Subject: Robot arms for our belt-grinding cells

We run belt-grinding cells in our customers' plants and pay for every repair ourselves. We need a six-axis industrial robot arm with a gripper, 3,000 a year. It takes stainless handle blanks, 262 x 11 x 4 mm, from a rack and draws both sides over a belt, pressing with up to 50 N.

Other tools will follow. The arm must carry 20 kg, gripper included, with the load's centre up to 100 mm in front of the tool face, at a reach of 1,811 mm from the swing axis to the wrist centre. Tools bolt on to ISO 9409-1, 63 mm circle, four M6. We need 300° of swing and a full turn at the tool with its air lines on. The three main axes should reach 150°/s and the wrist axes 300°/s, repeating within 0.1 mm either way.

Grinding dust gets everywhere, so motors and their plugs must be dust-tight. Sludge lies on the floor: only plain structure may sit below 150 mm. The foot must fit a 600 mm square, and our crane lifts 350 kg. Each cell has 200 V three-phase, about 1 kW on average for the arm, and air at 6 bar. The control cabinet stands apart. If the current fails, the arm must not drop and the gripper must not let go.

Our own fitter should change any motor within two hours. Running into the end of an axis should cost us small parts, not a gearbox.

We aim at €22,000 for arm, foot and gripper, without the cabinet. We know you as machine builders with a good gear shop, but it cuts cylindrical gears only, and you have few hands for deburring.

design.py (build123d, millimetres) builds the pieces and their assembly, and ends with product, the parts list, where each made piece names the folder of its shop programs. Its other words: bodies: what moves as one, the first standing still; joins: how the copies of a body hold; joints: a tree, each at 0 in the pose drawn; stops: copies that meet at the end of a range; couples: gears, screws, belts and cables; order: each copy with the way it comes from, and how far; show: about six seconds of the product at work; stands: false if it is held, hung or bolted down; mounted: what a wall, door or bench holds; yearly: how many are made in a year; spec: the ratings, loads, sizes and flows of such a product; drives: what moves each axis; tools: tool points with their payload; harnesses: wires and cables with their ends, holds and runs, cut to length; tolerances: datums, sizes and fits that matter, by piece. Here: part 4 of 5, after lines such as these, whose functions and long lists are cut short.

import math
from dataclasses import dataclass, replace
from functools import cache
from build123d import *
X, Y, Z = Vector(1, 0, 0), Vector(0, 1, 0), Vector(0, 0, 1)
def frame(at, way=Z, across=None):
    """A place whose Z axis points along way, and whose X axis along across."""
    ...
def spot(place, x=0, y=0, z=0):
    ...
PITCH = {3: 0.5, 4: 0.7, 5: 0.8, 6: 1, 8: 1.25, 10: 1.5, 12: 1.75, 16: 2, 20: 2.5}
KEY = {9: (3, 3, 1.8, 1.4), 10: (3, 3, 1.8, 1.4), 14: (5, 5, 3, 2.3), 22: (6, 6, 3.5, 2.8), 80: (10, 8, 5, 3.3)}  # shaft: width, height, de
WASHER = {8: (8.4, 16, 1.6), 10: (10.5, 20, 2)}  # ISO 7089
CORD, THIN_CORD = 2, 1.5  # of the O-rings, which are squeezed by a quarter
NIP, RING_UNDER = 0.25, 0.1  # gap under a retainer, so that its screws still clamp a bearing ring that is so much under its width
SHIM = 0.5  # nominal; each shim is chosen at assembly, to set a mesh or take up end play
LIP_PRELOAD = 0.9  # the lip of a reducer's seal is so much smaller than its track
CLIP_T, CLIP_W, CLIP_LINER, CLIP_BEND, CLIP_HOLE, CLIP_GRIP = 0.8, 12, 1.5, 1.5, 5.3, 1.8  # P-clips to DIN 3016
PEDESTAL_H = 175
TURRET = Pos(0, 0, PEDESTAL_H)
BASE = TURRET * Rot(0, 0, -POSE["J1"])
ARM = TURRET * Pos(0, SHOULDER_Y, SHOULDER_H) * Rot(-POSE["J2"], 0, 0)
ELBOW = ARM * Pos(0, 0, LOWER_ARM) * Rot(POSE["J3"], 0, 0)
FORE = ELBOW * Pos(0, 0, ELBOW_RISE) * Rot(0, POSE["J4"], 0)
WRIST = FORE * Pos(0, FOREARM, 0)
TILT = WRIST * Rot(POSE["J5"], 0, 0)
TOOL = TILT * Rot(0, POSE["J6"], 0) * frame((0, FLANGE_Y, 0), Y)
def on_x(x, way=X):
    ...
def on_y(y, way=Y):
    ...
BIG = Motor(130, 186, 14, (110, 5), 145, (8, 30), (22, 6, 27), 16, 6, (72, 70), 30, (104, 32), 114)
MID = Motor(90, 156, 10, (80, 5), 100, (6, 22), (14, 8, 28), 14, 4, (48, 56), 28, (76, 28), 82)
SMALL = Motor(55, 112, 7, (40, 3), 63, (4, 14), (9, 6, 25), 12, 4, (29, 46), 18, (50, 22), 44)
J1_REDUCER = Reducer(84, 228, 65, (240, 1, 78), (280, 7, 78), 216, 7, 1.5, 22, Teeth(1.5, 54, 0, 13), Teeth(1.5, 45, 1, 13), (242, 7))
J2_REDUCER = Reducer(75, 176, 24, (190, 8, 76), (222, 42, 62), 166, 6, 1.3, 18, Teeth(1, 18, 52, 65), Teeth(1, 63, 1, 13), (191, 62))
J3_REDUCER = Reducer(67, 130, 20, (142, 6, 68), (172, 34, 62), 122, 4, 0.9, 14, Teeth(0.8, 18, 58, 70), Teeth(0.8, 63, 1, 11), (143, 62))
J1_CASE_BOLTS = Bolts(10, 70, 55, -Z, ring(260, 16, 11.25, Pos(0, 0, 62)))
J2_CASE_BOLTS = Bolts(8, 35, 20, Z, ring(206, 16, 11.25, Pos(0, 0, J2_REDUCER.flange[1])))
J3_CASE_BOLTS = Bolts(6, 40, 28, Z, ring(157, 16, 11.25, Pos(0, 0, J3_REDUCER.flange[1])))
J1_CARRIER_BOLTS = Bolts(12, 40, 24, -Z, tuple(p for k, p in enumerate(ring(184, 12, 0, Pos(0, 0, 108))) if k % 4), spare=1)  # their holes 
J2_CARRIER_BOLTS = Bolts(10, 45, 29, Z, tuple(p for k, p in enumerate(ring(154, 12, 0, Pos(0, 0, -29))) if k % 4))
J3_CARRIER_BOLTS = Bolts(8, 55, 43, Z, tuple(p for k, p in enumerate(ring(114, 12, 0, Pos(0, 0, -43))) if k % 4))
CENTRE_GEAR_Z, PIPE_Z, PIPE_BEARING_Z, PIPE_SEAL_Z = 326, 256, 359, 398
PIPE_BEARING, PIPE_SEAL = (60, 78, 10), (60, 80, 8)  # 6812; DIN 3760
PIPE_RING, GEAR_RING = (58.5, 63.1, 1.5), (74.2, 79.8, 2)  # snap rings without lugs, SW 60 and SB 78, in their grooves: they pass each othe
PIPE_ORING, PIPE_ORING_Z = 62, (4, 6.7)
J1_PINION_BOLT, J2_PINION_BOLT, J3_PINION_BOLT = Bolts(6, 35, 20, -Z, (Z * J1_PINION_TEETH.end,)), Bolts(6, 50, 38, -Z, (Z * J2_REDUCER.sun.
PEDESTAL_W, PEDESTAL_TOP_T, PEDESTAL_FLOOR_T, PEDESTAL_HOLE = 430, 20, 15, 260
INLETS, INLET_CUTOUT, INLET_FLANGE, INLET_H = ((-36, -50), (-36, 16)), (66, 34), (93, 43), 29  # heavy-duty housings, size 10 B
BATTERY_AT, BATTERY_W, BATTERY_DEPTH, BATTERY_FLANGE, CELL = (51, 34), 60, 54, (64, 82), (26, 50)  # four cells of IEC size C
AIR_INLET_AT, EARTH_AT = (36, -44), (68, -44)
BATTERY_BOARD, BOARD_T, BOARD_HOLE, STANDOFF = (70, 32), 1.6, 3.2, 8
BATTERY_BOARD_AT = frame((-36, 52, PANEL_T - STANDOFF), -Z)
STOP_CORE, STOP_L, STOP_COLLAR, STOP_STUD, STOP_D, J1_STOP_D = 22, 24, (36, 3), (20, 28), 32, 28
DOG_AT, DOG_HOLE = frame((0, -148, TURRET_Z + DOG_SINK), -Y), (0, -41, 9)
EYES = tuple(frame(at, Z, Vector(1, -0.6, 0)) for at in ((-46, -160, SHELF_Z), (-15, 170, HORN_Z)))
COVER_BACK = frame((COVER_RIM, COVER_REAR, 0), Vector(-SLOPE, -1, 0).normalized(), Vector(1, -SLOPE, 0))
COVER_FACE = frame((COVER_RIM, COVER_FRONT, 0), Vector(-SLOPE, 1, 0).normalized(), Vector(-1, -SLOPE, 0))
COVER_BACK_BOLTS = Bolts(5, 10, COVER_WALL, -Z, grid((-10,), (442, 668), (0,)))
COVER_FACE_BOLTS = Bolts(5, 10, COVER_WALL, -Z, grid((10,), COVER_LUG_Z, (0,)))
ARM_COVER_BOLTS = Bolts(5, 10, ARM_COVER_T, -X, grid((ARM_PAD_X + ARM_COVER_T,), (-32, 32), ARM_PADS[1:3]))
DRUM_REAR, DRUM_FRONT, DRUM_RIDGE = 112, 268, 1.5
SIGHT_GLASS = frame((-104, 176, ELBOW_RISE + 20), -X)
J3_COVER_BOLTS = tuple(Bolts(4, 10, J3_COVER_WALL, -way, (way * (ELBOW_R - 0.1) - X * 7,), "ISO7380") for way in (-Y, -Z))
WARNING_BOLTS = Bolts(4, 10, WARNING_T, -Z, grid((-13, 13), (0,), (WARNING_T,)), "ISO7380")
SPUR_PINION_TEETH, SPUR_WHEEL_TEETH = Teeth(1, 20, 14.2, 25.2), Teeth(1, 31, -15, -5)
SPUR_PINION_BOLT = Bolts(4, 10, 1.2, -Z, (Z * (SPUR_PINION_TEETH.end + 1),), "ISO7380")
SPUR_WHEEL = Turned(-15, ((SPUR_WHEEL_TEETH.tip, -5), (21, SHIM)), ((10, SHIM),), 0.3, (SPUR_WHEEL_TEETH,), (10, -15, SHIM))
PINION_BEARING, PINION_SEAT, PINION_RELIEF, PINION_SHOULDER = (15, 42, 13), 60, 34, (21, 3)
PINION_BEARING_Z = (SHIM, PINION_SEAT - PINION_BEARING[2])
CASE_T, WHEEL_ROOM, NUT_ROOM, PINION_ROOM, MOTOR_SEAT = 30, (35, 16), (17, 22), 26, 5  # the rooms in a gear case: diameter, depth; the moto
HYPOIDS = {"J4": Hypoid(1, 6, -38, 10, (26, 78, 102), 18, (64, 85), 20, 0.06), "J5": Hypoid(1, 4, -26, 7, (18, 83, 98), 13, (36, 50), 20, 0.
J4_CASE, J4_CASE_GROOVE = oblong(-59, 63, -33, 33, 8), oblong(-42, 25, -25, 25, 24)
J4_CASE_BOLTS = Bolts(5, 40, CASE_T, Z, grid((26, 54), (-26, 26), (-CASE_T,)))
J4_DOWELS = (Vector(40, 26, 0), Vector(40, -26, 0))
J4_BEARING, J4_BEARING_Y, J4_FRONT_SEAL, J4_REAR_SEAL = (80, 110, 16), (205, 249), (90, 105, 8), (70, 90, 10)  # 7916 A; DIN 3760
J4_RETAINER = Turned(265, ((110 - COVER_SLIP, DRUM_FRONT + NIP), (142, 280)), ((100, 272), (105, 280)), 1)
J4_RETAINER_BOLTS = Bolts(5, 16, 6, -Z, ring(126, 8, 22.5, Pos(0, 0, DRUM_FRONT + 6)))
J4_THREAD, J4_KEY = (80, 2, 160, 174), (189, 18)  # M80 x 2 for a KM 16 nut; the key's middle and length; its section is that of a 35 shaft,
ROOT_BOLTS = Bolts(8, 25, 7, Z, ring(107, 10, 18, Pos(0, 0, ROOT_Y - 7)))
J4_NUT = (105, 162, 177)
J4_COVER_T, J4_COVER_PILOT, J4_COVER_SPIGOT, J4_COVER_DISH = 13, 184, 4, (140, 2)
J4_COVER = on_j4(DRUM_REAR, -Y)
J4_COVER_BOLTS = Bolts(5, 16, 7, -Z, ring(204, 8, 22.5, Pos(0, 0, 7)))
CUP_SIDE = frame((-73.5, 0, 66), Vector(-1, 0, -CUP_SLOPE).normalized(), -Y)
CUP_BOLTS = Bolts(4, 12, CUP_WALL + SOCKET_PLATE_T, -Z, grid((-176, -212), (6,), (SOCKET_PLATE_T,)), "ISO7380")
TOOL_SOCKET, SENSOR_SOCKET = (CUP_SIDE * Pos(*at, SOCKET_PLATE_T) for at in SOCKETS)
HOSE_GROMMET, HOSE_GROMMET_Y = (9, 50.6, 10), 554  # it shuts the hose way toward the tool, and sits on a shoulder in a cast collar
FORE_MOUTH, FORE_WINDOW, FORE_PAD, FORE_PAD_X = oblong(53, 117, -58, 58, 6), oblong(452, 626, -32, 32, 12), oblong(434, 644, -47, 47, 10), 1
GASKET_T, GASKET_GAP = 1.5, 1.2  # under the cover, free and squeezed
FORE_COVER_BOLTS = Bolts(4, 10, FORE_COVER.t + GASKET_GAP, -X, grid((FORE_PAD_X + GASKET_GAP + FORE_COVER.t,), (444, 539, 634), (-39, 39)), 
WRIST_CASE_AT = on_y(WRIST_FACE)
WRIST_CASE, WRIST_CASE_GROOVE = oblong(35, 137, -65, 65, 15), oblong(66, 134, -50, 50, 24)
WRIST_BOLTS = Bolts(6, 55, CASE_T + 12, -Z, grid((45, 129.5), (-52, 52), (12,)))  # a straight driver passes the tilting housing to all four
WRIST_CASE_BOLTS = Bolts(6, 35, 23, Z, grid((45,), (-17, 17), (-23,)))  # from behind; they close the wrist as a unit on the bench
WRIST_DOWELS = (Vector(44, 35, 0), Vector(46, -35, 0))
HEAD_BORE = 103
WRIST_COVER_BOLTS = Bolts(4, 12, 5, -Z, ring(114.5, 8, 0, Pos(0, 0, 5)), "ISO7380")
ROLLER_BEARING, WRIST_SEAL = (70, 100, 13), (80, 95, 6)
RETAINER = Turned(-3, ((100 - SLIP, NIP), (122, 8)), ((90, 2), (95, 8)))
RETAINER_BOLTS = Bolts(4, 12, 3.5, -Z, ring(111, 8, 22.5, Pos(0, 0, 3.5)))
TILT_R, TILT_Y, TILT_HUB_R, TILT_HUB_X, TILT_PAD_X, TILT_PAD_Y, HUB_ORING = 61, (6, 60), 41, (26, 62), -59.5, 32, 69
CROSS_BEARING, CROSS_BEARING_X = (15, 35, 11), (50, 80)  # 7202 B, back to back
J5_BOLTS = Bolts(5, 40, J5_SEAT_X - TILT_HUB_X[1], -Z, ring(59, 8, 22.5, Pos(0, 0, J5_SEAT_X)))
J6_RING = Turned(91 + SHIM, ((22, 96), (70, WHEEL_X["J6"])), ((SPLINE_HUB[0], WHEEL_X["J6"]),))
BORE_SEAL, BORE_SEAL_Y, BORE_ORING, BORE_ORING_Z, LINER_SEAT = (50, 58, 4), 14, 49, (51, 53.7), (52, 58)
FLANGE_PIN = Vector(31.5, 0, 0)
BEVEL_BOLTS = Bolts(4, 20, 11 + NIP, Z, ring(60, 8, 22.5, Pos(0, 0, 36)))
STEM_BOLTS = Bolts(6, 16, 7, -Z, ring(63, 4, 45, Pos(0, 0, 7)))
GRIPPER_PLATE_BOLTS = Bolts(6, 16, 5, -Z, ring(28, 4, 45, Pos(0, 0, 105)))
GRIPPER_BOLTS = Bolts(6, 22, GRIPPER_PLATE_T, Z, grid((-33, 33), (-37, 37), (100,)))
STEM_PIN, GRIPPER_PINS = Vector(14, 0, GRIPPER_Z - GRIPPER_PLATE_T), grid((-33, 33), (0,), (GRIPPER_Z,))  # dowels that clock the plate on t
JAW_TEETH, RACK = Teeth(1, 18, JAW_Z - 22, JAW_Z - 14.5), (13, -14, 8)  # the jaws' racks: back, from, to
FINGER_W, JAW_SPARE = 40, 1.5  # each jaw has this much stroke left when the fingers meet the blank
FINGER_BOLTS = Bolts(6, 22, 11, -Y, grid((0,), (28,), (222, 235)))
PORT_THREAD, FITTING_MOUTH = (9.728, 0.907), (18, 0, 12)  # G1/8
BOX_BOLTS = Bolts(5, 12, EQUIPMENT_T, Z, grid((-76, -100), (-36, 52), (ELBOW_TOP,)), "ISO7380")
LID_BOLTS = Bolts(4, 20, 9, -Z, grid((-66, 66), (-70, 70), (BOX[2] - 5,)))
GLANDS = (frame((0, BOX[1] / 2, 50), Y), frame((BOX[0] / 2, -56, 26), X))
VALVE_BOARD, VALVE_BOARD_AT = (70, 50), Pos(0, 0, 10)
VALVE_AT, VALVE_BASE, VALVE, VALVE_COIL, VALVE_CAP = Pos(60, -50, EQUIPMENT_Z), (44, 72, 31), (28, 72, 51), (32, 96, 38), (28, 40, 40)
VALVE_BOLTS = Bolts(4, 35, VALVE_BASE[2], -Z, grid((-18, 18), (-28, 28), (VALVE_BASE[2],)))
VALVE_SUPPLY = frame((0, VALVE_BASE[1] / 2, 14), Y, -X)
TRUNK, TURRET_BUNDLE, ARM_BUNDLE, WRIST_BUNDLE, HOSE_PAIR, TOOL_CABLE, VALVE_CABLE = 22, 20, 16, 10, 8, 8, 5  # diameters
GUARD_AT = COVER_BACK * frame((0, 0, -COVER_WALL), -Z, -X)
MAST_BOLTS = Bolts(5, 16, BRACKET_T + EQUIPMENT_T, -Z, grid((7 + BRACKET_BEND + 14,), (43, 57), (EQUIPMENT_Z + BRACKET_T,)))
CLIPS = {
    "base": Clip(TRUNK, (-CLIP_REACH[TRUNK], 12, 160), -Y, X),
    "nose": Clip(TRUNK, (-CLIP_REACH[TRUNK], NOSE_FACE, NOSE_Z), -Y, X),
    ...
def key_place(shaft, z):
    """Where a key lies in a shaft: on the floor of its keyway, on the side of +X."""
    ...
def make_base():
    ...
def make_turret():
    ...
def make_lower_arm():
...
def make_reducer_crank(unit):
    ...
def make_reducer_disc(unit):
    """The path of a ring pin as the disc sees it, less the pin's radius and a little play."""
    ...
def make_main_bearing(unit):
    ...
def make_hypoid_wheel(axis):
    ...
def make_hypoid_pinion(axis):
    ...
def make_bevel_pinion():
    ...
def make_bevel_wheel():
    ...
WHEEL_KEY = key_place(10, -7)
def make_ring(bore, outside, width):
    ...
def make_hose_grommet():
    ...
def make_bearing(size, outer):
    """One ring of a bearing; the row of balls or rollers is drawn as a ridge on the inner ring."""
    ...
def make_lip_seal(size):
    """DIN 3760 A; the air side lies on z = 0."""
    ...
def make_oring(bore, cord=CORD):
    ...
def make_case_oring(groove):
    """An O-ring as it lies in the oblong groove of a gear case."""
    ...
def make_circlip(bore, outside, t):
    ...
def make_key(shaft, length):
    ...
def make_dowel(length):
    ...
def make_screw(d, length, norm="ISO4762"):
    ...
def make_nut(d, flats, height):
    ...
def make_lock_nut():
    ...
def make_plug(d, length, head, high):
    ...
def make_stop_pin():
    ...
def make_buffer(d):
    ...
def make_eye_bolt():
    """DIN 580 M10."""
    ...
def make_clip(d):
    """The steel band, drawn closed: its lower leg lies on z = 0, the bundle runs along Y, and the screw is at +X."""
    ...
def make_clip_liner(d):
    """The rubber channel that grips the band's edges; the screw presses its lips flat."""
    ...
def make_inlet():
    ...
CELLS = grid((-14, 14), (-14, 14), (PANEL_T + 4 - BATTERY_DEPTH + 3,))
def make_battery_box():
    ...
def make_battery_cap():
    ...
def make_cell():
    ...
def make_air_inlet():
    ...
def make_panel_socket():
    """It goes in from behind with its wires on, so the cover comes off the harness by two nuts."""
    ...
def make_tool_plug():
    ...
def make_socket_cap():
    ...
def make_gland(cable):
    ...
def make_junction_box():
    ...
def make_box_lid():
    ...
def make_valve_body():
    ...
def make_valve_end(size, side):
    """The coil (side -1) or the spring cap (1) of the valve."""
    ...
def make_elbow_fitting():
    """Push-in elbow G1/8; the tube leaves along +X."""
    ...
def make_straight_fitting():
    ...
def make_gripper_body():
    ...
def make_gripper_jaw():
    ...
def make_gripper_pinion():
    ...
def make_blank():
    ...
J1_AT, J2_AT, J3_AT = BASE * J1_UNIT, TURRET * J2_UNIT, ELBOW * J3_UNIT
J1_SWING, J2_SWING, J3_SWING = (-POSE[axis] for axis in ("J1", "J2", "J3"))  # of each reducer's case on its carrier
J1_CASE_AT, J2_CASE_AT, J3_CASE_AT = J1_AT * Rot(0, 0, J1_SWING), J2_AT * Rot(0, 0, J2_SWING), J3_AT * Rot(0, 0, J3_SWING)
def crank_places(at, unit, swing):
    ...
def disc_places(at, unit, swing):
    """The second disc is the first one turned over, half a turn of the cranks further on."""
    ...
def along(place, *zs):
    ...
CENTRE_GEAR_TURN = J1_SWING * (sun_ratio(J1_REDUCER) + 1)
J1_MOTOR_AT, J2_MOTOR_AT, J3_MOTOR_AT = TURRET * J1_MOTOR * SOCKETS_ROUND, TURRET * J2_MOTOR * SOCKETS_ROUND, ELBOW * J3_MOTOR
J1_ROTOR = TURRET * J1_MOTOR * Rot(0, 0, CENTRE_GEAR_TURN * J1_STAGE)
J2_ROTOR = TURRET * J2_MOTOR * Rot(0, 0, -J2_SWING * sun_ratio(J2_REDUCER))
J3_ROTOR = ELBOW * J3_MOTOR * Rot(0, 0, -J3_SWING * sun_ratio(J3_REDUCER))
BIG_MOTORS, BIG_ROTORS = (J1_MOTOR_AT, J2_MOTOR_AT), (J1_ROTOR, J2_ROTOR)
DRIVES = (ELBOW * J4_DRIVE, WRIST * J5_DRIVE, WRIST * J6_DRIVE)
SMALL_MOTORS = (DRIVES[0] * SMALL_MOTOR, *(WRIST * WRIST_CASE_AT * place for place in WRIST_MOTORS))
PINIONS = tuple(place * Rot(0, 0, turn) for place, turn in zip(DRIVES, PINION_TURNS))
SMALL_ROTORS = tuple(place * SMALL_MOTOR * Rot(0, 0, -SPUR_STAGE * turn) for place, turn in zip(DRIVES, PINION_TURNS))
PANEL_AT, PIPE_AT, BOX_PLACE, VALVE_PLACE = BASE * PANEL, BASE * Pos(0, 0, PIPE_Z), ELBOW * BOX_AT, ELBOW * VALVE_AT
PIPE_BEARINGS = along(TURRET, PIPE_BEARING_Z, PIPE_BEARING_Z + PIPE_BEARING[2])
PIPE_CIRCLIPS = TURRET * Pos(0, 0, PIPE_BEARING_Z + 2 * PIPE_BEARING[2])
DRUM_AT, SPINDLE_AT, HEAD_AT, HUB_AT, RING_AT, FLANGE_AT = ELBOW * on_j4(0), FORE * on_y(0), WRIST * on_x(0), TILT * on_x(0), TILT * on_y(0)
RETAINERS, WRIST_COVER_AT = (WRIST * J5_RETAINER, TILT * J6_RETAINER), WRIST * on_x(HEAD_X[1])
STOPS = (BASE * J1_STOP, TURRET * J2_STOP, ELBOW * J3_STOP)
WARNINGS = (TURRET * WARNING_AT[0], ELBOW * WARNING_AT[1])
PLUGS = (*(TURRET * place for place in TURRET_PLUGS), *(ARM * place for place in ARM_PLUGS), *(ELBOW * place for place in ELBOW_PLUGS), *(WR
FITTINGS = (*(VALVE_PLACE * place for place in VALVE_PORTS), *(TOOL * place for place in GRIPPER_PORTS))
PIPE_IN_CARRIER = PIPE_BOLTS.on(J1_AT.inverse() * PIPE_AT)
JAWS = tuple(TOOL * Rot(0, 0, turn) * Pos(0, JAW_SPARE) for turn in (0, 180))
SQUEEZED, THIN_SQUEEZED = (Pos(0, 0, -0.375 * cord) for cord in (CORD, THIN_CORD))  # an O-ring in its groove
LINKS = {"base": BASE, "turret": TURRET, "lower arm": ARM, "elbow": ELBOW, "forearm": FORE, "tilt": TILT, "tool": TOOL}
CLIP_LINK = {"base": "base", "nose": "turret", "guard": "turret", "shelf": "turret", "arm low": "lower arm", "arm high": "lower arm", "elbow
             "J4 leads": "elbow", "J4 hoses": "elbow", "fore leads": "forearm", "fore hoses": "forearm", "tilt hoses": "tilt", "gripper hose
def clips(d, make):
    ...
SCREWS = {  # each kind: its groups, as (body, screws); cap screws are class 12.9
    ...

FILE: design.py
    "J3 pinion screw, thread lock": [("J3 rotor", J3_PINION_BOLT.on(J3_ROTOR))],
    "Spur pinion screw, thread lock": [(f"J{k} rotor", SPUR_PINION_BOLT.on(place)) for k, place in enumerate(SMALL_ROTORS, 4)],
    "Cover screw": [("turret", COVER_BACK_BOLTS.on(TURRET * COVER_BACK)), ("turret", COVER_FACE_BOLTS.on(TURRET * COVER_FACE)), ("lower arm", ARM_COVER_BOLTS.on(ARM))],
    "Button screw": [*(("elbow", bolts.on(ELBOW)) for bolts in J3_COVER_BOLTS), ("forearm", FORE_COVER_BOLTS.on(FORE)),
                     ("turret", WARNING_BOLTS.on(WARNINGS[0])), ("elbow", WARNING_BOLTS.on(WARNINGS[1]))],
    "Socket plate screw": [("elbow", CUP_BOLTS.on(ELBOW * CUP_SIDE))],
    "J4 housing screw": [("elbow", J4_RETAINER_BOLTS.on(DRUM_AT)), ("elbow", J4_COVER_BOLTS.on(ELBOW * J4_COVER))],
    "Mast screw": [("elbow", MAST_BOLTS.on(ELBOW))],
    "J4 case screw": [("elbow", J4_CASE_BOLTS.on(DRIVES[0]))],
    "Forearm screw": [("forearm", ROOT_BOLTS.on(SPINDLE_AT))],
    "Wrist screw": [("forearm", WRIST_BOLTS.on(WRIST * WRIST_CASE_AT))],
    "Wrist case screw": [("forearm", WRIST_CASE_BOLTS.on(WRIST * WRIST_CASE_AT))],
    "Wrist cover screw": [("forearm", WRIST_COVER_BOLTS.on(WRIST_COVER_AT))],
    "Retainer screw": [(body, RETAINER_BOLTS.on(place)) for body, place in zip(("forearm", "tilt"), RETAINERS)],
    "J5 hub screw, thread lock": [("tilt", J5_BOLTS.on(HUB_AT))],
    "Bevel screw, thread lock": [("tool", BEVEL_BOLTS.on(FLANGE_AT))],
    "Stem screw": [("tool", STEM_BOLTS.on(TOOL)), ("tool", GRIPPER_PLATE_BOLTS.on(TOOL))],
    "Gripper screw": [("tool", GRIPPER_BOLTS.on(TOOL)), ("jaw 1", FINGER_BOLTS.on(JAWS[0])), ("jaw 2", FINGER_BOLTS.on(JAWS[1]))],
    "Box screw": [("elbow", BOX_BOLTS.on(ELBOW))],
    "Lid screw": [("elbow", LID_BOLTS.on(BOX_PLACE))],
    "Valve screw": [("elbow", VALVE_BOLTS.on(VALVE_PLACE))],
    "Clip screw": [(CLIP_LINK[name], clip.bolts.on(LINKS[CLIP_LINK[name]])) for name, clip in CLIPS.items()],
}


def screws(name):
    return [frame(p, -bolts.way) * make_screw(bolts.d, bolts.length, bolts.norm) for _, bolts in SCREWS[name] for p in bolts.seats]


if __name__ == "__main__":
    assembly = Compound(children=[
        BASE * Pos(0, 0, -PEDESTAL_H) * make_pedestal_floor(),  # Pedestal floor-1
        BASE * Pos(0, 0, PEDESTAL_FLOOR_T - PEDESTAL_H) * make_pedestal_column(),  # Pedestal column-1
        BASE * Pos(0, 0, -PEDESTAL_TOP_T) * make_pedestal_top(),  # Pedestal top-1
        BASE * make_base(),  # Base-1
        BASE * BASE_BRACKET_AT * make_base_bracket(),  # Base bracket-1
        PANEL_AT * make_connector_plate(),  # Connector plate-1
        PANEL_AT * Pos(*INLETS[0]) * make_inlet(),  # Power inlet-1
        PANEL_AT * Pos(*INLETS[1]) * make_inlet(),  # Signal inlet-1
        PANEL_AT * Pos(*AIR_INLET_AT) * make_air_inlet(),  # Air inlet-1
        PANEL_AT * Pos(*AIR_INLET_AT, -4) * make_nut(14, 17, 4),  # Air inlet nut-1
        PANEL_AT * Pos(*EARTH_AT, -5.7) * make_nut(5, 8, 4.7),  # Earth nut-1
        PANEL_AT * Pos(*BATTERY_AT) * make_battery_box(),  # Battery box-1
        PANEL_AT * Pos(*BATTERY_AT) * make_battery_cap(),  # Battery cap-1
        *[PANEL_AT * Pos(*BATTERY_AT) * (Pos(p) if p.X == p.Y else frame(p + Z * CELL[1], -Z)) * make_cell() for p in CELLS],  # Cell
        *[PANEL_AT * place * make_ring(3, 4.2, STANDOFF) for place in STANDOFFS],  # Standoff
        PANEL_AT * BATTERY_BOARD_AT * make_battery_board(),  # Battery board-1
        PIPE_AT * make_cable_pipe(),  # Cable pipe-1
        PIPE_AT * make_pipe_bush(),  # Pipe bush-1
        *[place * make_bearing(PIPE_BEARING, False) for place in PIPE_BEARINGS],  # Pipe bearing inner ring
        *[place * make_bearing(PIPE_BEARING, True) for place in PIPE_BEARINGS],  # Pipe bearing outer ring
        PIPE_CIRCLIPS * make_circlip(*PIPE_RING),  # Pipe circlip-1
        PIPE_CIRCLIPS * make_circlip(*GEAR_RING),  # Centre gear circlip-1
        TURRET * Pos(0, 0, CENTRE_GEAR_Z) * Rot(0, 0, CENTRE_GEAR_TURN) * make_centre_gear(),  # Centre gear-1
        TURRET * frame((0, 0, PIPE_SEAL_Z), -Z) * make_lip_seal(PIPE_SEAL),  # Pipe seal-1
        TURRET * make_turret(),  # Turret-1
        TURRET * DOG_AT * make_stop_dog(),  # Stop dog-1
        *[place * make_warning_plate() for place in WARNINGS],  # Warning plate
        TURRET * GUARD_AT * make_cable_guard(),  # Cable guard-1
        TURRET * make_shoulder_cover(),  # Shoulder cover-1
        *[TURRET * place * make_eye_bolt() for place in EYES],  # Eye bolt
        *[place * make_stop_pin() for place in STOPS],  # Stop pin
        STOPS[0] * Pos(0, 0, STOP_COLLAR[1]) * make_buffer(J1_STOP_D),  # J1 stop buffer-1
        *[place * Pos(0, 0, STOP_COLLAR[1]) * make_buffer(STOP_D) for place in STOPS[1:]],  # Stop buffer
        *[place * make_plug(8, 8, 14, 3) for place in PLUGS],  # Lubricant plug
        J1_CASE_AT * make_reducer_case(J1_REDUCER, J1_CASE_BOLTS),  # J1 reducer case-1
        J1_AT * make_reducer_carrier(J1_REDUCER, J1_CARRIER_BOLTS, PIPE_IN_CARRIER),  # J1 reducer carrier-1
        *[place * make_reducer_crank(J1_REDUCER) for place in crank_places(J1_AT, J1_REDUCER, J1_SWING)],  # J1 reducer crank
        *[place * make_reducer_disc(J1_REDUCER) for place in disc_places(J1_AT, J1_REDUCER, J1_SWING)],  # J1 reducer disc
        *[place * make_main_bearing(J1_REDUCER) for place in along(J1_CASE_AT, *main_bearing_zs(J1_REDUCER))],  # J1 reducer bearing
        J1_CASE_AT * Pos(0, 0, reducer_seal_z(J1_REDUCER)) * make_lip_seal((J1_REDUCER.carrier - LIP_PRELOAD, J1_REDUCER.carrier + 6, 5)),  # J1 reducer seal-1
        J1_CASE_AT * frame((0, 0, J1_REDUCER.oring[1]), -Z) * SQUEEZED * make_oring(J1_REDUCER.oring[0]),  # J1 reducer O-ring-1
        J2_CASE_AT * make_reducer_case(J2_REDUCER, J2_CASE_BOLTS),  # J2 reducer case-1
        J2_AT * make_reducer_carrier(J2_REDUCER, J2_CARRIER_BOLTS),  # J2 reducer carrier-1
        *[place * make_reducer_crank(J2_REDUCER) for place in crank_places(J2_AT, J2_REDUCER, J2_SWING)],  # J2 reducer crank
        *[place * make_reducer_disc(J2_REDUCER) for place in disc_places(J2_AT, J2_REDUCER, J2_SWING)],  # J2 reducer disc
        *[place * make_main_bearing(J2_REDUCER) for place in along(J2_CASE_AT, *main_bearing_zs(J2_REDUCER))],  # J2 reducer bearing
        J2_CASE_AT * Pos(0, 0, reducer_seal_z(J2_REDUCER)) * make_lip_seal((J2_REDUCER.carrier - LIP_PRELOAD, J2_REDUCER.carrier + 6, 5)),  # J2 reducer seal-1
        J2_CASE_AT * frame((0, 0, J2_REDUCER.oring[1]), Z) * SQUEEZED * make_oring(J2_REDUCER.oring[0]),  # J2 reducer O-ring-1
        J3_CASE_AT * make_reducer_case(J3_REDUCER, J3_CASE_BOLTS),  # J3 reducer case-1
        J3_AT * make_reducer_carrier(J3_REDUCER, J3_CARRIER_BOLTS),  # J3 reducer carrier-1
        *[J3_AT * Pos(p) * make_ring(*WASHER[8]) for p in J3_CARRIER_BOLTS.seats],  # J3 carrier washer
        *[place * make_reducer_crank(J3_REDUCER) for place in crank_places(J3_AT, J3_REDUCER, J3_SWING)],  # J3 reducer crank
        *[place * make_reducer_disc(J3_REDUCER) for place in disc_places(J3_AT, J3_REDUCER, J3_SWING)],  # J3 reducer disc
        *[place * make_main_bearing(J3_REDUCER) for place in along(J3_CASE_AT, *main_bearing_zs(J3_REDUCER))],  # J3 reducer bearing
        J3_CASE_AT * Pos(0, 0, reducer_seal_z(J3_REDUCER)) * make_lip_seal((J3_REDUCER.carrier - LIP_PRELOAD, J3_REDUCER.carrier + 6, 5)),  # J3 reducer seal-1
        J3_CASE_AT * frame((0, 0, J3_REDUCER.oring[1]), Z) * SQUEEZED * make_oring(J3_REDUCER.oring[0]),  # J3 reducer O-ring-1
        *[place * make_motor_stator(BIG) for place in BIG_MOTORS],  # Main motor stator
        *[place * make_motor_rotor(BIG) for place in BIG_ROTORS],  # Main motor rotor
        *[place * make_motor_brake(BIG) for place in BIG_MOTORS],  # Main motor brake
        *[place * make_motor_encoder(BIG) for place in BIG_MOTORS],  # Main motor encoder
        *[place * SQUEEZED * make_oring(BIG.oring) for place in BIG_MOTORS],  # Main motor O-ring
        *[place * motor_key(BIG) * make_key(BIG.shaft[0], BIG.key) for place in BIG_ROTORS],  # Main motor key
        J3_MOTOR_AT * make_motor_stator(MID),  # J3 motor stator-1
        J3_ROTOR * make_motor_rotor(MID),  # J3 motor rotor-1
        J3_MOTOR_AT * make_motor_brake(MID),  # J3 motor brake-1
        J3_MOTOR_AT * make_motor_encoder(MID),  # J3 motor encoder-1
        J3_MOTOR_AT * SQUEEZED * make_oring(MID.oring),  # J3 motor O-ring-1
        J3_ROTOR * motor_key(MID) * make_key(MID.shaft[0], MID.key),  # J3 motor key-1
        *[place * make_motor_stator(SMALL) for place in SMALL_MOTORS],  # Wrist motor stator
        *[place * make_motor_rotor(SMALL) for place in SMALL_ROTORS],  # Wrist motor rotor
        *[place * make_motor_brake(SMALL) for place in SMALL_MOTORS],  # Wrist motor brake
        *[place * make_motor_encoder(SMALL) for place in SMALL_MOTORS],  # Wrist motor encoder
        *[place * SQUEEZED * make_oring(SMALL.oring) for place in SMALL_MOTORS],  # Wrist motor O-ring
        *[place * motor_key(SMALL) * make_key(SMALL.shaft[0], SMALL.key) for place in SMALL_ROTORS],  # Wrist motor key
        J1_ROTOR * make_j1_pinion(),  # J1 pinion-1
        J2_ROTOR * make_j2_pinion(),  # J2 pinion-1
        J3_ROTOR * make_j3_pinion(),  # J3 pinion-1
        ARM * make_lower_arm(),  # Lower arm-1
        ARM * ARM_COVER_AT * make_arm_cable_cover(),  # Arm cable cover-1
        ELBOW * make_elbow_casing(),  # Elbow casing-1
        ELBOW * make_j3_motor_cover(),  # J3 motor cover-1
        ELBOW * make_j4_motor_cover(),  # J4 motor cover-1
        ELBOW * CUP_SIDE * make_socket_plate(),  # Socket plate-1
        ELBOW * ELBOW_BRACKET_AT * make_elbow_bracket(),  # Elbow bracket-1
        ELBOW * SIGHT_GLASS * make_plug(16, 8, 26, 5),  # Sight glass-1
        DRIVES[0] * make_j4_gear_case(),  # J4 gear case-1
        *[place * Pos(0, 0, -7) * make_dowel(14) for place in (*(DRIVES[0] * Pos(p) for p in J4_DOWELS), *(TOOL * Pos(p) for p in (FLANGE_PIN, STEM_PIN, *GRIPPER_PINS)))],  # Dowel
        *[place * make_spur_pinion() for place in SMALL_ROTORS],  # Spur pinion
        *[place * Pos(0, 0, SPUR_PINION_TEETH.end) * make_ring(4.3, 12, 1) for place in SMALL_ROTORS],  # Spur pinion washer
        *[place * make_spur_wheel() for place in PINIONS],  # Spur wheel
        *[place * WHEEL_KEY * make_key(10, 12) for place in PINIONS],  # Spur wheel key
        *[place * Pos(0, 0, SPUR_WHEEL.start - 4) * make_nut(8, 13, 4) for place in DRIVES],  # Spur wheel nut, thread lock
        *[place * make_pinion_spacer() for place in DRIVES],  # Pinion spacer
        *[place * make_pinion_sleeve() for place in DRIVES],  # Pinion sleeve
        *[place * make_bearing(PINION_BEARING, False) for drive in DRIVES for place in along(drive, *PINION_BEARING_Z)],  # Pinion bearing inner ring
        *[place * make_bearing(PINION_BEARING, True) for drive in DRIVES for place in along(drive, *PINION_BEARING_Z)],  # Pinion bearing outer ring
        *[place * Pos(0, 0, PINION_SEAT) * make_ring(15, 21, SHIM) for place in DRIVES],  # Pinion head shim
        PINIONS[0] * make_hypoid_pinion("J4"),  # J4 hypoid pinion-1
        SPINDLE_AT * make_hypoid_wheel("J4"),  # J4 hypoid wheel-1
        PINIONS[1] * make_hypoid_pinion("J5"),  # J5 hypoid pinion-1
        HUB_AT * make_hypoid_wheel("J5"),  # J5 hypoid wheel-1
        PINIONS[2] * make_hypoid_pinion("J6"),  # J6 hypoid pinion-1
        HUB_AT * make_hypoid_wheel("J6"),  # J6 hypoid wheel-1
        *[place * make_bearing(J4_BEARING, True) for place in along(DRUM_AT, *J4_BEARING_Y)],  # J4 bearing outer ring
        *[place * make_bearing(J4_BEARING, False) for place in along(SPINDLE_AT, *J4_BEARING_Y)],  # J4 bearing inner ring
        DRUM_AT * make_j4_spacer(),  # J4 spacer-1
        DRUM_AT * Pos(0, 0, J4_BEARING_Y[1] - SHIM) * make_ring(100, 110, SHIM),  # J4 outer shim-1
        DRUM_AT * make_j4_retainer(),  # J4 retainer-1
        DRUM_AT * frame((0, 0, J4_RETAINER.outside[-1][1]), -Z) * make_lip_seal(J4_FRONT_SEAL),  # J4 front seal-1
        ELBOW * J4_COVER * make_j4_rear_cover(),  # J4 rear cover-1
        DRUM_AT * Pos(0, 0, DRUM_REAR + J4_COVER_SPIGOT - 11) * make_lip_seal(J4_REAR_SEAL),  # J4 rear seal-1
        SPINDLE_AT * make_j4_spindle(),  # J4 spindle-1
        SPINDLE_AT * key_place(J4_THREAD[0], J4_KEY[0]) * make_key(J4_THREAD[0], J4_KEY[1]),  # J4 key-1
        SPINDLE_AT * make_lock_nut(),  # J4 lock nut-1
        SPINDLE_AT * make_j4_liner(),  # J4 liner-1
        FORE * make_forearm(),  # Forearm-1
        FORE * on_x(FORE_PAD_X + GASKET_GAP) * make_forearm_cover(),  # Forearm cover-1
        FORE * on_x(FORE_PAD_X) * make_forearm_gasket(),  # Forearm gasket-1
        FORE * on_y(HOSE_GROMMET_Y) * make_hose_grommet(),  # Hose grommet-1
        WRIST * WRIST_CASE_AT * make_wrist_gear_case(),  # Wrist gear case-1
        *[WRIST * WRIST_CASE_AT * Pos(p.X, p.Y, -CASE_T - 7.5) * make_dowel(45) for p in WRIST_DOWELS],  # Wrist dowel
        WRIST * make_wrist_housing(),  # Wrist housing-1
        WRIST_COVER_AT * make_wrist_cover(),  # Wrist cover-1
        *[place * Pos(0, 0, RETAINER.start - ROLLER_BEARING[2]) * make_bearing(ROLLER_BEARING, True) for place in RETAINERS],  # Roller bearing outer ring
        *[place * Pos(0, 0, RETAINER.start - ROLLER_BEARING[2]) * make_bearing(ROLLER_BEARING, False) for place in RETAINERS],  # Roller bearing inner ring
        *[place * make_wrist_retainer() for place in RETAINERS],  # Wrist retainer
        *[place * frame((0, 0, RETAINER.outside[-1][1]), -Z) * make_lip_seal(WRIST_SEAL) for place in RETAINERS],  # Wrist seal
        HUB_AT * make_j5_hub(),  # J5 hub-1
        TILT * make_tilting_housing(),  # Tilting housing-1
        FLANGE_AT * make_wrist_liner(),  # Wrist liner-1
        RING_AT * Pos(0, 0, BORE_SEAL_Y - BORE_SEAL[2]) * make_lip_seal(BORE_SEAL),  # Bore seal-1
        *[place * make_bearing(CROSS_BEARING, True) for place in along(HUB_AT, *CROSS_BEARING_X)],  # Cross bearing outer ring
        *[place * make_bearing(CROSS_BEARING, False) for place in along(HUB_AT, *CROSS_BEARING_X)],  # Cross bearing inner ring
        HUB_AT * make_bevel_pinion(),  # Bevel pinion-1
        HUB_AT * Pos(0, 0, J6_RING.outside[-1][1]) * make_ring(*WASHER[10]),  # Cross shaft washer-1
        HUB_AT * Pos(0, 0, J6_RING.outside[-1][1] + WASHER[10][2]) * make_nut(10, 16, 5),  # Cross shaft nut, thread lock-1
        FLANGE_AT * make_bevel_wheel(),  # Bevel wheel-1
        FLANGE_AT * make_tool_flange(),  # Tool flange-1
        HUB_AT * make_cross_spacer(),  # Cross spacer-1
        *[place * make_ring(35, 42, SHIM) for place in DRIVES],  # Pinion shim
        SPINDLE_AT * Pos(0, 0, J4_BEARING_Y[0] - SHIM) * make_ring(80, 90, SHIM),  # J4 shim-1
        *[place * Pos(0, 0, RETAINER.start - ROLLER_BEARING[2] - SHIM) * make_ring(70, 80, SHIM) for place in RETAINERS],  # Wheel shim
        HUB_AT * Pos(0, 0, CROSS_BEARING_X[0] - SHIM) * make_ring(15, 21, SHIM),  # Bevel shim-1
        HUB_AT * Pos(0, 0, J6_RING.start - SHIM) * make_ring(14, 20, SHIM),  # J6 shim-1
        PIPE_AT * Pos(0, 0, sum(PIPE_ORING_Z) / 2) * make_oring(PIPE_ORING),  # Pipe O-ring-1
        ELBOW * J4_COVER * SQUEEZED * make_oring(J4_COVER_PILOT),  # J4 cover O-ring-1
        DRUM_AT * Pos(0, 0, DRUM_FRONT + NIP) * SQUEEZED * make_oring(J4_BEARING[1]),  # J4 retainer O-ring-1
        *[place * Pos(0, 0, NIP) * THIN_SQUEEZED * make_oring(ROLLER_BEARING[1], THIN_CORD) for place in RETAINERS],  # Retainer O-ring
        WRIST_COVER_AT * THIN_SQUEEZED * make_oring(HEAD_BORE, THIN_CORD),  # Wrist cover O-ring-1
        HUB_AT * Pos(0, 0, TILT_HUB_X[1]) * SQUEEZED * make_oring(HUB_ORING),  # Hub O-ring-1
        FLANGE_AT * Pos(0, 0, sum(BORE_ORING_Z) / 2) * make_oring(BORE_ORING),  # Bore O-ring-1
        DRIVES[0] * SQUEEZED * make_case_oring(J4_CASE_GROOVE),  # J4 case O-ring-1
        WRIST * WRIST_CASE_AT * SQUEEZED * make_case_oring(WRIST_CASE_GROOVE),  # Wrist case O-ring-1
        TOOL * make_gripper_stem(),  # Gripper stem-1
        TOOL * make_gripper_plate(),  # Gripper plate-1
        TOOL * make_gripper_body(),  # Gripper body-1
        *[place * make_gripper_jaw() for place in JAWS],  # Gripper jaw
        TOOL * Rot(0, 0, math.degrees(JAW_SPARE / JAW_TEETH.pitch_r)) * make_gripper_pinion(),  # Gripper pinion-1
        *[place * FINGER_AT * make_gripper_finger() for place in JAWS],  # Gripper finger

        TOOL * make_blank(),  # Blank-1
        *[place * make_elbow_fitting() for place in FITTINGS],  # Elbow fitting
        ELBOW * ELBOW_BRACKET_AT * make_equipment_plate(),  # Equipment plate-1
        ELBOW * MAST_AT * make_cable_mast(),  # Cable mast-1
        BOX_PLACE * make_junction_box(),  # Junction box-1
        BOX_PLACE * make_box_lid(),  # Junction box lid-1
        BOX_PLACE * VALVE_BOARD_AT * make_valve_board(),  # Valve board-1
        BOX_PLACE * GLANDS[0] * make_gland(TOOL_CABLE),  # Tool cable gland-1
        BOX_PLACE * GLANDS[1] * make_gland(VALVE_CABLE),  # Valve cable gland-1
        VALVE_PLACE * make_valve_body(),  # Valve body-1
        VALVE_PLACE * make_valve_end(VALVE_COIL, -1),  # Valve coil-1
        VALVE_PLACE * make_valve_end(VALVE_CAP, 1),  # Valve cap-1
        VALVE_PLACE * VALVE_SUPPLY * make_straight_fitting(),  # Supply fitting-1
        *[ELBOW * place * make_panel_socket() for place in (TOOL_SOCKET, SENSOR_SOCKET)],  # Elbow socket
        *[ELBOW * place * make_nut(25, 29, 3.5) for place in (TOOL_SOCKET, SENSOR_SOCKET)],  # Elbow socket nut
        ELBOW * TOOL_SOCKET * make_tool_plug(),  # Tool plug-1
        ELBOW * SENSOR_SOCKET * make_socket_cap(),  # Socket cap-1
        *clips(TRUNK, make_clip),  # Trunk clip band
        *clips(TRUNK, make_clip_liner),  # Trunk clip liner
        *clips(TURRET_BUNDLE, make_clip),  # Turret clip band
        *clips(TURRET_BUNDLE, make_clip_liner),  # Turret clip liner
        *clips(ARM_BUNDLE, make_clip),  # Arm clip band
        *clips(ARM_BUNDLE, make_clip_liner),  # Arm clip liner
        *clips(WRIST_BUNDLE, make_clip),  # Lead clip band
        *clips(WRIST_BUNDLE, make_clip_liner),  # Lead clip liner
        *clips(HOSE_PAIR, make_clip),  # Hose clip band
        *clips(HOSE_PAIR, make_clip_liner),  # Hose clip liner
        *screws("Foot bolt"),  # Foot bolt
        *screws("Panel screw"),  # Panel screw
        *screws("Inlet screw"),  # Inlet screw
        *screws("Battery cap screw"),  # Battery cap screw
        *screws("Earth stud"),  # Earth stud
        *screws("Board screw"),  # Board screw
        *screws("Bracket screw"),  # Bracket screw
        *screws("Pipe screw"),  # Pipe screw
        *screws("J1 carrier screw"),  # J1 carrier screw
        *screws("J1 case screw"),  # J1 case screw
        *screws("J2 carrier screw"),  # J2 carrier screw
        *screws("J2 case screw"),  # J2 case screw
        *screws("J3 carrier screw"),  # J3 carrier screw
        *screws("J3 case screw"),  # J3 case screw
        *screws("Dog screw"),  # Dog screw
        *screws("Guard screw"),  # Guard screw
        *screws("Main motor screw"),  # Main motor screw
        *screws("J3 motor screw"),  # J3 motor screw
        *screws("Wrist motor screw"),  # Wrist motor screw
        *screws("J1 pinion screw, thread lock"),  # J1 pinion screw, thread lock
        *screws("J2 pinion screw, thread lock"),  # J2 pinion screw, thread lock
        *screws("J3 pinion screw, thread lock"),  # J3 pinion screw, thread lock
        *screws("Spur pinion screw, thread lock"),  # Spur pinion screw, thread lock
        *screws("Cover screw"),  # Cover screw
        *screws("Button screw"),  # Button screw
        *screws("Socket plate screw"),  # Socket plate screw
        *screws("J4 housing screw"),  # J4 housing screw
        *screws("Mast screw"),  # Mast screw
        *screws("J4 case screw"),  # J4 case screw
        *screws("Forearm screw"),  # Forearm screw
        *screws("Wrist screw"),  # Wrist screw
        *screws("Wrist case screw"),  # Wrist case screw
        *screws("Wrist cover screw"),  # Wrist cover screw
        *screws("Retainer screw"),  # Retainer screw
        *screws("J5 hub screw, thread lock"),  # J5 hub screw, thread lock
        *screws("Bevel screw, thread lock"),  # Bevel screw, thread lock
        *screws("Stem screw"),  # Stem screw
        *screws("Gripper screw"),  # Gripper screw
        *screws("Box screw"),  # Box screw
        *screws("Lid screw"),  # Lid screw
        *screws("Valve screw"),  # Valve screw
        *screws("Clip screw"),  # Clip screw
    ])


# ---------------------------------------------------------------- pieces and bodies

YELLOW, YELLOW_PLASTIC, GREY, OLIVE, ZINC, STEEL = "#ecd62a paint", "#ecd62a plastic", "#4a4a4c paint", "#6b6858 paint", "zinc steel", "ground steel"
# The aluminium castings come from the foundry in the T6 temper
CAST, WROUGHT, GEAR, MILD, STRUCTURAL, SHEET = "aluminium A356", "aluminium 6061-T6", "case-hardening steel 16MnCr5", "mild steel S235", "structural steel S355", "steel DC01"
BIG_MOTOR_NAME = "AC servo motor 200 V 2.5 kW, 12 N m, 15 A, 4100 rpm, IP67, with absolute encoder and holding brake 12 N m"
MID_MOTOR_NAME = "AC servo motor 200 V 1 kW, 4.4 N m, 6 A, 4500 rpm, IP67, with absolute encoder and holding brake 5 N m"
SMALL_MOTOR_NAME = "AC servo motor 200 V 400 W, 1.3 N m, 2.4 A, 5000 rpm, IP67, with absolute encoder and holding brake 1.3 N m"
J1_REDUCER_NAME = "hollow cycloidal reducer with angular-contact main bearings, 1100 N m, 280 across"
J2_REDUCER_NAME = "cycloidal reducer with angular-contact main bearings, 1225 N m, 222 across"
J3_REDUCER_NAME = "cycloidal reducer with angular-contact main bearings, 500 N m, 172 across"
BEVEL_NAME = "straight bevel gear set, lapped pair, 2 to 1"
PIPE_BEARING_NAME = "deep groove ball bearing 61812, 60 x 78 x 10, 11.4 kN"
PINION_BEARING_NAME = "angular contact ball bearing 7302 B, 15 x 42 x 13, 13 kN, matched for pairs"
CROSS_BEARING_NAME = "angular contact ball bearing 7202 B, 15 x 35 x 11, 8 kN, matched for pairs"
J4_BEARING_NAME = "angular contact ball bearing 7916 A, 80 x 110 x 16, 30 kN"
ROLLER_BEARING_NAME = "crossed roller bearing 70 x 100 x 13, split outer ring, 27.7 kN"
GRIPPER_NAME = "pneumatic parallel gripper with rack and pinion, cylinder bore 50, stroke 2 x 10, 6 bar, with closing springs of 150 N a jaw"
VALVE_NAME = "pneumatic solenoid valve 5/2 on sub-base, G1/8, 24 V DC 3 W"
CLIP_NAMES = {TRUNK: "Trunk clip", TURRET_BUNDLE: "Turret clip", ARM_BUNDLE: "Arm clip", WRIST_BUNDLE: "Lead clip", HOSE_PAIR: "Hose clip"}


def made(folder, material, finish):
    return {"folder": folder, "material": material, "finish": finish}


def bought(name, material, finish, grams, threads=()):
    return {"bought": name, "material": material, "finish": finish, "grams": grams, **({"threads": threads} if threads else {})}


def thread(male, d, pitch, start, end, place=Location()):
    return [{"male": male, "d": d, "pitch": pitch, "from": spot(place, z=start), "to": spot(place, z=end)}]


def tapped(*groups):
    return [t for bolts in groups for cut in bolts.taps() for t in thread(False, bolts.d, PITCH[bolts.d], 0, cut.depth, frame(cut.at, cut.way))]


def ports(*places):
    return [t for place in places for t in thread(False, *PORT_THREAD, 0, -8, place)]


def shaft_thread(motor):
    return thread(False, motor.end_thread, PITCH[motor.end_thread], motor.shaft[2], motor.shaft[2] - 3 * motor.end_thread)


def circlip(name, grams):
    return {**bought(name, "spring steel", "blackened steel", grams), "flexible": True}


def p_clip(d):
    """The thin band is sprung open round the bundle, and closed by its screw."""
    name = f"P-clip {d} mm, band {CLIP_W} wide, rubber-lined steel, M5"
    return {part: {**bought(name, material, finish, round(grams, 1)), "flexible": True}
            for part, material, finish, grams in (("band", "zinc steel", ZINC, 2.7 + d / 4), ("liner", "rubber", "black rubber", 0.3 + d / 11))}


def lip_seal(size, grams):
    return bought("rotary shaft seal {} x {} x {}, type A, FKM".format(*size), "rubber", "black rubber", grams)


def oring(bore, cord=CORD):
    return {"bought": f"ORING {bore}x{cord}"}


def shim(bore, outside):
    return bought(f"shim ring {bore} x {outside} x {SHIM}, from a set in steps of 0.02", "steel", "bright steel", round((outside**2 - bore**2) * SHIM / 162, 1))


def key(shaft, length):
    width, height = KEY[shaft][:2]
    return bought(f"parallel key DIN6885 A {width} x {height} x {length}, steel C45", "steel C45", "bright steel", round(width * height * length / 135, 1))


def hypoid_name(axis):
    return f"hypoid gear set, lapped pair, {HYPOIDS[axis].ratio} to 1, for {axis}"


def screw_copies(kind, group):
    counts = [len(bolts.seats) for _, bolts in SCREWS[kind]]
    return [f"{kind}-{sum(counts[:group]) + k + 1}" for k in range(counts[group])]


def clip_copy(name, part="band"):
    d = CLIPS[name].d
    return f"{CLIP_NAMES[d]} {part}-{[n for n in CLIPS if CLIPS[n].d == d].index(name) + 1}"


PIECES = {
    "Pedestal floor": made("pedestal_floor", MILD, OLIVE),
    "Pedestal column": made("pedestal_column", MILD, OLIVE),
    "Pedestal top": made("pedestal_top", MILD, OLIVE),
    "Base": made("base", "cast iron", GREY),
    "Base bracket": made("base_bracket", MILD, ZINC),
    "Connector plate": made("connector_plate", MILD, ZINC),
    "Power inlet": bought("heavy-duty panel connector 10 B, modular insert, 36 contacts and earth, 400 V 16 A", "aluminium", "grey paint", 190),
    "Signal inlet": bought("heavy-duty panel connector 10 B, 42 contacts, 250 V 10 A", "aluminium", "grey paint", 180),
    "Air inlet": bought("push-in bulkhead union M14 x 1, 6 mm tube", "brass", "nickel", 30, thread(True, 14, 1, 0, -18)),
    "Air inlet nut": bought("panel nut M14 x 1", "brass", "nickel", 4, thread(False, 14, 1, 0, 4)),
    "Earth nut": {"bought": "ISO4032 M5"},
    "Battery box": bought("panel battery box for 4 C cells in series, 6 V, with leads", "ABS", "black plastic", 70),
    "Battery cap": bought("cap with contacts for the panel battery box", "ABS", "black plastic", 20),
    "Cell": bought("alkaline cell LR14, 1.5 V", "steel", "black paint", 66),
    "Standoff": {"bought": "STANDOFF M3x8"},
    "Battery board": made("battery_board", "FR4", "green"),
    "Cable pipe": made("cable_pipe", "steel C45", STEEL),
    "Pipe bush": made("pipe_bush", "acetal (POM)", "black plastic"),
    "Pipe bearing inner ring": bought(PIPE_BEARING_NAME, "bearing steel", STEEL, 50),
    "Pipe bearing outer ring": bought(PIPE_BEARING_NAME, "bearing steel", STEEL, 55),
    "Pipe circlip": circlip("snap ring for shafts SW 60, 2.3 x 1.5, without lugs", 5),
    "Centre gear circlip": circlip("snap ring for bores SB 78, 2.8 x 2, without lugs", 10),
    "Centre gear": made("centre_gear", GEAR, STEEL),
    "Pipe seal": lip_seal(PIPE_SEAL, 40),
    "Turret": made("turret", "ductile iron", YELLOW),
    "Stop dog": made("stop_dog", STRUCTURAL, YELLOW),
    "Warning plate": made("warning_plate", SHEET, "#f08a1c paint"),
    "Cable guard": made("cable_guard", STRUCTURAL, YELLOW),
    "Shoulder cover": made("shoulder_cover", "ABS", YELLOW_PLASTIC),
    "Eye bolt": bought("eye bolt DIN 580 M10", "steel", ZINC, 110, thread(True, 10, 1.5, 0, -17)),
    "Stop pin": bought("stop pin M20, 22 x 24 with collar 36, hexagon socket, class 10.9", "steel", "blackened steel", 145, thread(True, STOP_STUD[0], PITCH[STOP_STUD[0]], 0, -STOP_STUD[1])),
    "J1 stop buffer": bought("urethane buffer sleeve 21.5 x 28 x 21", "rubber", "black rubber", 6),
    "Stop buffer": bought("urethane buffer sleeve 21.5 x 32 x 21", "rubber", "black rubber", 11),
    "Lubricant plug": bought("sealing plug M8 with bonded washer", "steel", "blackened steel", 6, thread(True, 8, 1.25, 0, -8)),
    "J1 reducer case": bought(J1_REDUCER_NAME, "steel", "black paint", 10500),
    "J1 reducer carrier": bought(J1_REDUCER_NAME, "steel", "blackened steel", 9800, tapped(J1_CARRIER_BOLTS, PIPE_IN_CARRIER)),
    "J1 reducer crank": bought(J1_REDUCER_NAME, "hardened steel", STEEL, 560),
    "J1 reducer disc": bought(J1_REDUCER_NAME, "bearing steel", STEEL, 1750),
    "J1 reducer bearing": bought(J1_REDUCER_NAME, "bearing steel", STEEL, 250),
    "J1 reducer seal": bought(J1_REDUCER_NAME, "rubber FKM", "black rubber", 20),
    "J1 reducer O-ring": oring(J1_REDUCER.oring[0]),
    "J2 reducer case": bought(J2_REDUCER_NAME, "steel", "black paint", 3900),
    "J2 reducer carrier": bought(J2_REDUCER_NAME, "steel", "blackened steel", 6400, tapped(J2_CARRIER_BOLTS)),
    "J2 reducer crank": bought(J2_REDUCER_NAME, "hardened steel", STEEL, 430),
    "J2 reducer disc": bought(J2_REDUCER_NAME, "bearing steel", STEEL, 1100),
    "J2 reducer bearing": bought(J2_REDUCER_NAME, "bearing steel", STEEL, 190),
    "J2 reducer seal": bought(J2_REDUCER_NAME, "rubber FKM", "black rubber", 20),
    "J2 reducer O-ring": oring(J2_REDUCER.oring[0]),
    "J3 reducer case": bought(J3_REDUCER_NAME, "steel", "black paint", 2750),
    "J3 reducer carrier": bought(J3_REDUCER_NAME, "steel", "blackened steel", 2900, tapped(J3_CARRIER_BOLTS)),
    "J3 reducer crank": bought(J3_REDUCER_NAME, "hardened steel", STEEL, 240),
    "J3 reducer disc": bought(J3_REDUCER_NAME, "bearing steel", STEEL, 520),
    "J3 reducer bearing": bought(J3_REDUCER_NAME, "bearing steel", STEEL, 140),
    "J3 reducer seal": bought(J3_REDUCER_NAME, "rubber FKM", "black rubber", 20),
    "J3 reducer O-ring": oring(J3_REDUCER.oring[0]),
    "J3 carrier washer": bought("hardened washer ISO 7089 M8, 300 HV", "hardened steel", "blackened steel", 1.8),
    "Main motor stator": bought(BIG_MOTOR_NAME, "steel", "black paint", 6600),
    "Main motor rotor": bought(BIG_MOTOR_NAME, "steel", STEEL, 2700, shaft_thread(BIG)),
    "Main motor brake": bought(BIG_MOTOR_NAME, "steel", ZINC, 1500),
    "Main motor encoder": bought(BIG_MOTOR_NAME, "PBT-GF30", "red plastic", 350),
    "Main motor O-ring": oring(BIG.oring),
    "Main motor key": key(BIG.shaft[0], BIG.key),
    "J3 motor stator": bought(MID_MOTOR_NAME, "steel", "black paint", 2700),
    "J3 motor rotor": bought(MID_MOTOR_NAME, "steel", STEEL, 950, shaft_thread(MID)),
    "J3 motor brake": bought(MID_MOTOR_NAME, "steel", ZINC, 650),
    "J3 motor encoder": bought(MID_MOTOR_NAME, "PBT-GF30", "red plastic", 200),
    "J3 motor O-ring": oring(MID.oring),
    "J3 motor key": key(MID.shaft[0], MID.key),
    "Wrist motor stator": bought(SMALL_MOTOR_NAME, "steel", "black paint", 900),
    "Wrist motor rotor": bought(SMALL_MOTOR_NAME, "steel", STEEL, 290, shaft_thread(SMALL)),
    "Wrist motor brake": bought(SMALL_MOTOR_NAME, "steel", ZINC, 170),
    "Wrist motor encoder": bought(SMALL_MOTOR_NAME, "PBT-GF30", "red plastic", 70),
    "Wrist motor O-ring": oring(SMALL.oring),
    "Wrist motor key": key(SMALL.shaft[0], SMALL.key),
    "J1 pinion": made("j1_pinion", GEAR, STEEL),
    "J2 pinion": made("j2_pinion", GEAR, STEEL),
    "J3 pinion": made("j3_pinion", GEAR, STEEL),
    "Lower arm": made("lower_arm", CAST, YELLOW),
    "Arm cable cover": made("arm_cable_cover", SHEET, YELLOW),
    "Elbow casing": made("elbow_casing", CAST, YELLOW),
    "J3 motor cover": made("j3_motor_cover", "ABS", YELLOW_PLASTIC),
    "J4 motor cover": made("j4_motor_cover", "ABS", YELLOW_PLASTIC),
    "Socket plate": made("socket_plate", STRUCTURAL, YELLOW),
    "Elbow bracket": made("elbow_bracket", STRUCTURAL, ZINC),
    "Sight glass": bought("oil sight glass M16", "aluminium", "aluminium", 12, thread(True, 16, 2, 0, -8)),
    "J4 gear case": made("j4_gear_case", WROUGHT, YELLOW),
    "Dowel": {"bought": "ISO2338 6x14"},
    "Spur pinion": made("spur_pinion", GEAR, STEEL),
    "Spur pinion washer": bought("large washer ISO 7093 M4", "steel", ZINC, 0.8),
    "Spur wheel": made("spur_wheel", GEAR, STEEL),
    "Spur wheel key": key(10, 12),
    "Spur wheel nut, thread lock": {"bought": "ISO4035 M8"},
    "Pinion spacer": made("pinion_spacer", "free-cutting steel 11SMnPb30", STEEL),
    "Pinion sleeve": made("pinion_sleeve", "free-cutting steel 11SMnPb30", STEEL),
    "Pinion bearing inner ring": bought(PINION_BEARING_NAME, "bearing steel", STEEL, 35),
    "Pinion bearing outer ring": bought(PINION_BEARING_NAME, "bearing steel", STEEL, 45),
    "Pinion head shim": shim(15, 21),
    "J4 hypoid pinion": bought(hypoid_name("J4"), "hardened steel", STEEL, 210, thread(True, 8, 1.25, -14.5, -21)),
    "J4 hypoid wheel": bought(hypoid_name("J4"), "hardened steel", STEEL, 2200),
    "J5 hypoid pinion": bought(hypoid_name("J5"), "hardened steel", STEEL, 145, thread(True, 8, 1.25, -14.5, -21)),
    "J5 hypoid wheel": bought(hypoid_name("J5"), "hardened steel", STEEL, 440),
    "J6 hypoid pinion": bought(hypoid_name("J6"), "hardened steel", STEEL, 160, thread(True, 8, 1.25, -14.5, -21)),
    "J6 hypoid wheel": bought(hypoid_name("J6"), "hardened steel", STEEL, 170),
    "J4 bearing outer ring": bought(J4_BEARING_NAME, "bearing steel", STEEL, 190),
    "J4 bearing inner ring": bought(J4_BEARING_NAME, "bearing steel", STEEL, 190),
    "J4 spacer": made("j4_spacer", "steel C45", STEEL),
    "J4 retainer": made("j4_retainer", WROUGHT, YELLOW),
    "J4 front seal": lip_seal(J4_FRONT_SEAL, 40),
    "J4 rear cover": made("j4_rear_cover", WROUGHT, GREY),
    "J4 rear seal": lip_seal(J4_REAR_SEAL, 55),
    "J4 spindle": made("j4_spindle", "alloy steel 42CrMo4", STEEL),
    "J4 key": key(J4_THREAD[0], J4_KEY[1]),
    "J4 lock nut": bought("self-locking bearing nut M80 x 2, size KM 16", "steel", STEEL, 400, thread(False, *J4_THREAD[:2], *J4_NUT[1:])),
    "J4 liner": made("j4_liner", "acetal (POM)", "black plastic"),
    "Forearm": made("forearm", CAST, YELLOW),
    "Forearm cover": made("forearm_cover", SHEET, YELLOW),
    "Forearm gasket": made("forearm_gasket", "rubber NBR", "black rubber"),
    "Hose grommet": bought("rubber cable grommet for a 44 hole in a 5 wall, hole 9", "rubber NBR", "black rubber", 40),
    "Wrist gear case": made("wrist_gear_case", WROUGHT, YELLOW),
    "Wrist dowel": {"bought": "ISO2338 6x45"},
    "Wrist housing": made("wrist_housing", CAST, YELLOW),
    "Wrist cover": made("wrist_cover", WROUGHT, YELLOW),
    "Roller bearing outer ring": bought(ROLLER_BEARING_NAME, "bearing steel", STEEL, 200),
    "Roller bearing inner ring": bought(ROLLER_BEARING_NAME, "bearing steel", STEEL, 150),
    "Wrist retainer": made("wrist_retainer", WROUGHT, YELLOW),
    "Wrist seal": lip_seal(WRIST_SEAL, 28),
    "J5 hub": made("j5_hub", "alloy steel 42CrMo4", STEEL),
    "Tilting housing": made("tilting_housing", CAST, YELLOW),
    "Wrist liner": made("wrist_liner", "alloy steel 42CrMo4", STEEL),
    "Bore seal": bought("rotary shaft seal {} x {} x {}, with dust lip, FKM".format(*BORE_SEAL), "rubber", "black rubber", 4),
    "Cross bearing outer ring": bought(CROSS_BEARING_NAME, "bearing steel", STEEL, 25),
    "Cross bearing inner ring": bought(CROSS_BEARING_NAME, "bearing steel", STEEL, 20),
    "Bevel pinion": bought(BEVEL_NAME, "hardened steel", STEEL, 170, thread(True, 10, 1.5, 102.5, 112)),
    "Cross shaft washer": {"bought": "ISO7089 M10"},
    "Cross shaft nut, thread lock": {"bought": "ISO4035 M10"},
    "Bevel wheel": bought(BEVEL_NAME, "hardened steel", STEEL, 620),
    "Tool flange": made("tool_flange", "alloy steel 42CrMo4", "blackened steel"),
    "Cross spacer": made("cross_spacer", "free-cutting steel 11SMnPb30", STEEL),
    "Pinion shim": shim(35, 42),
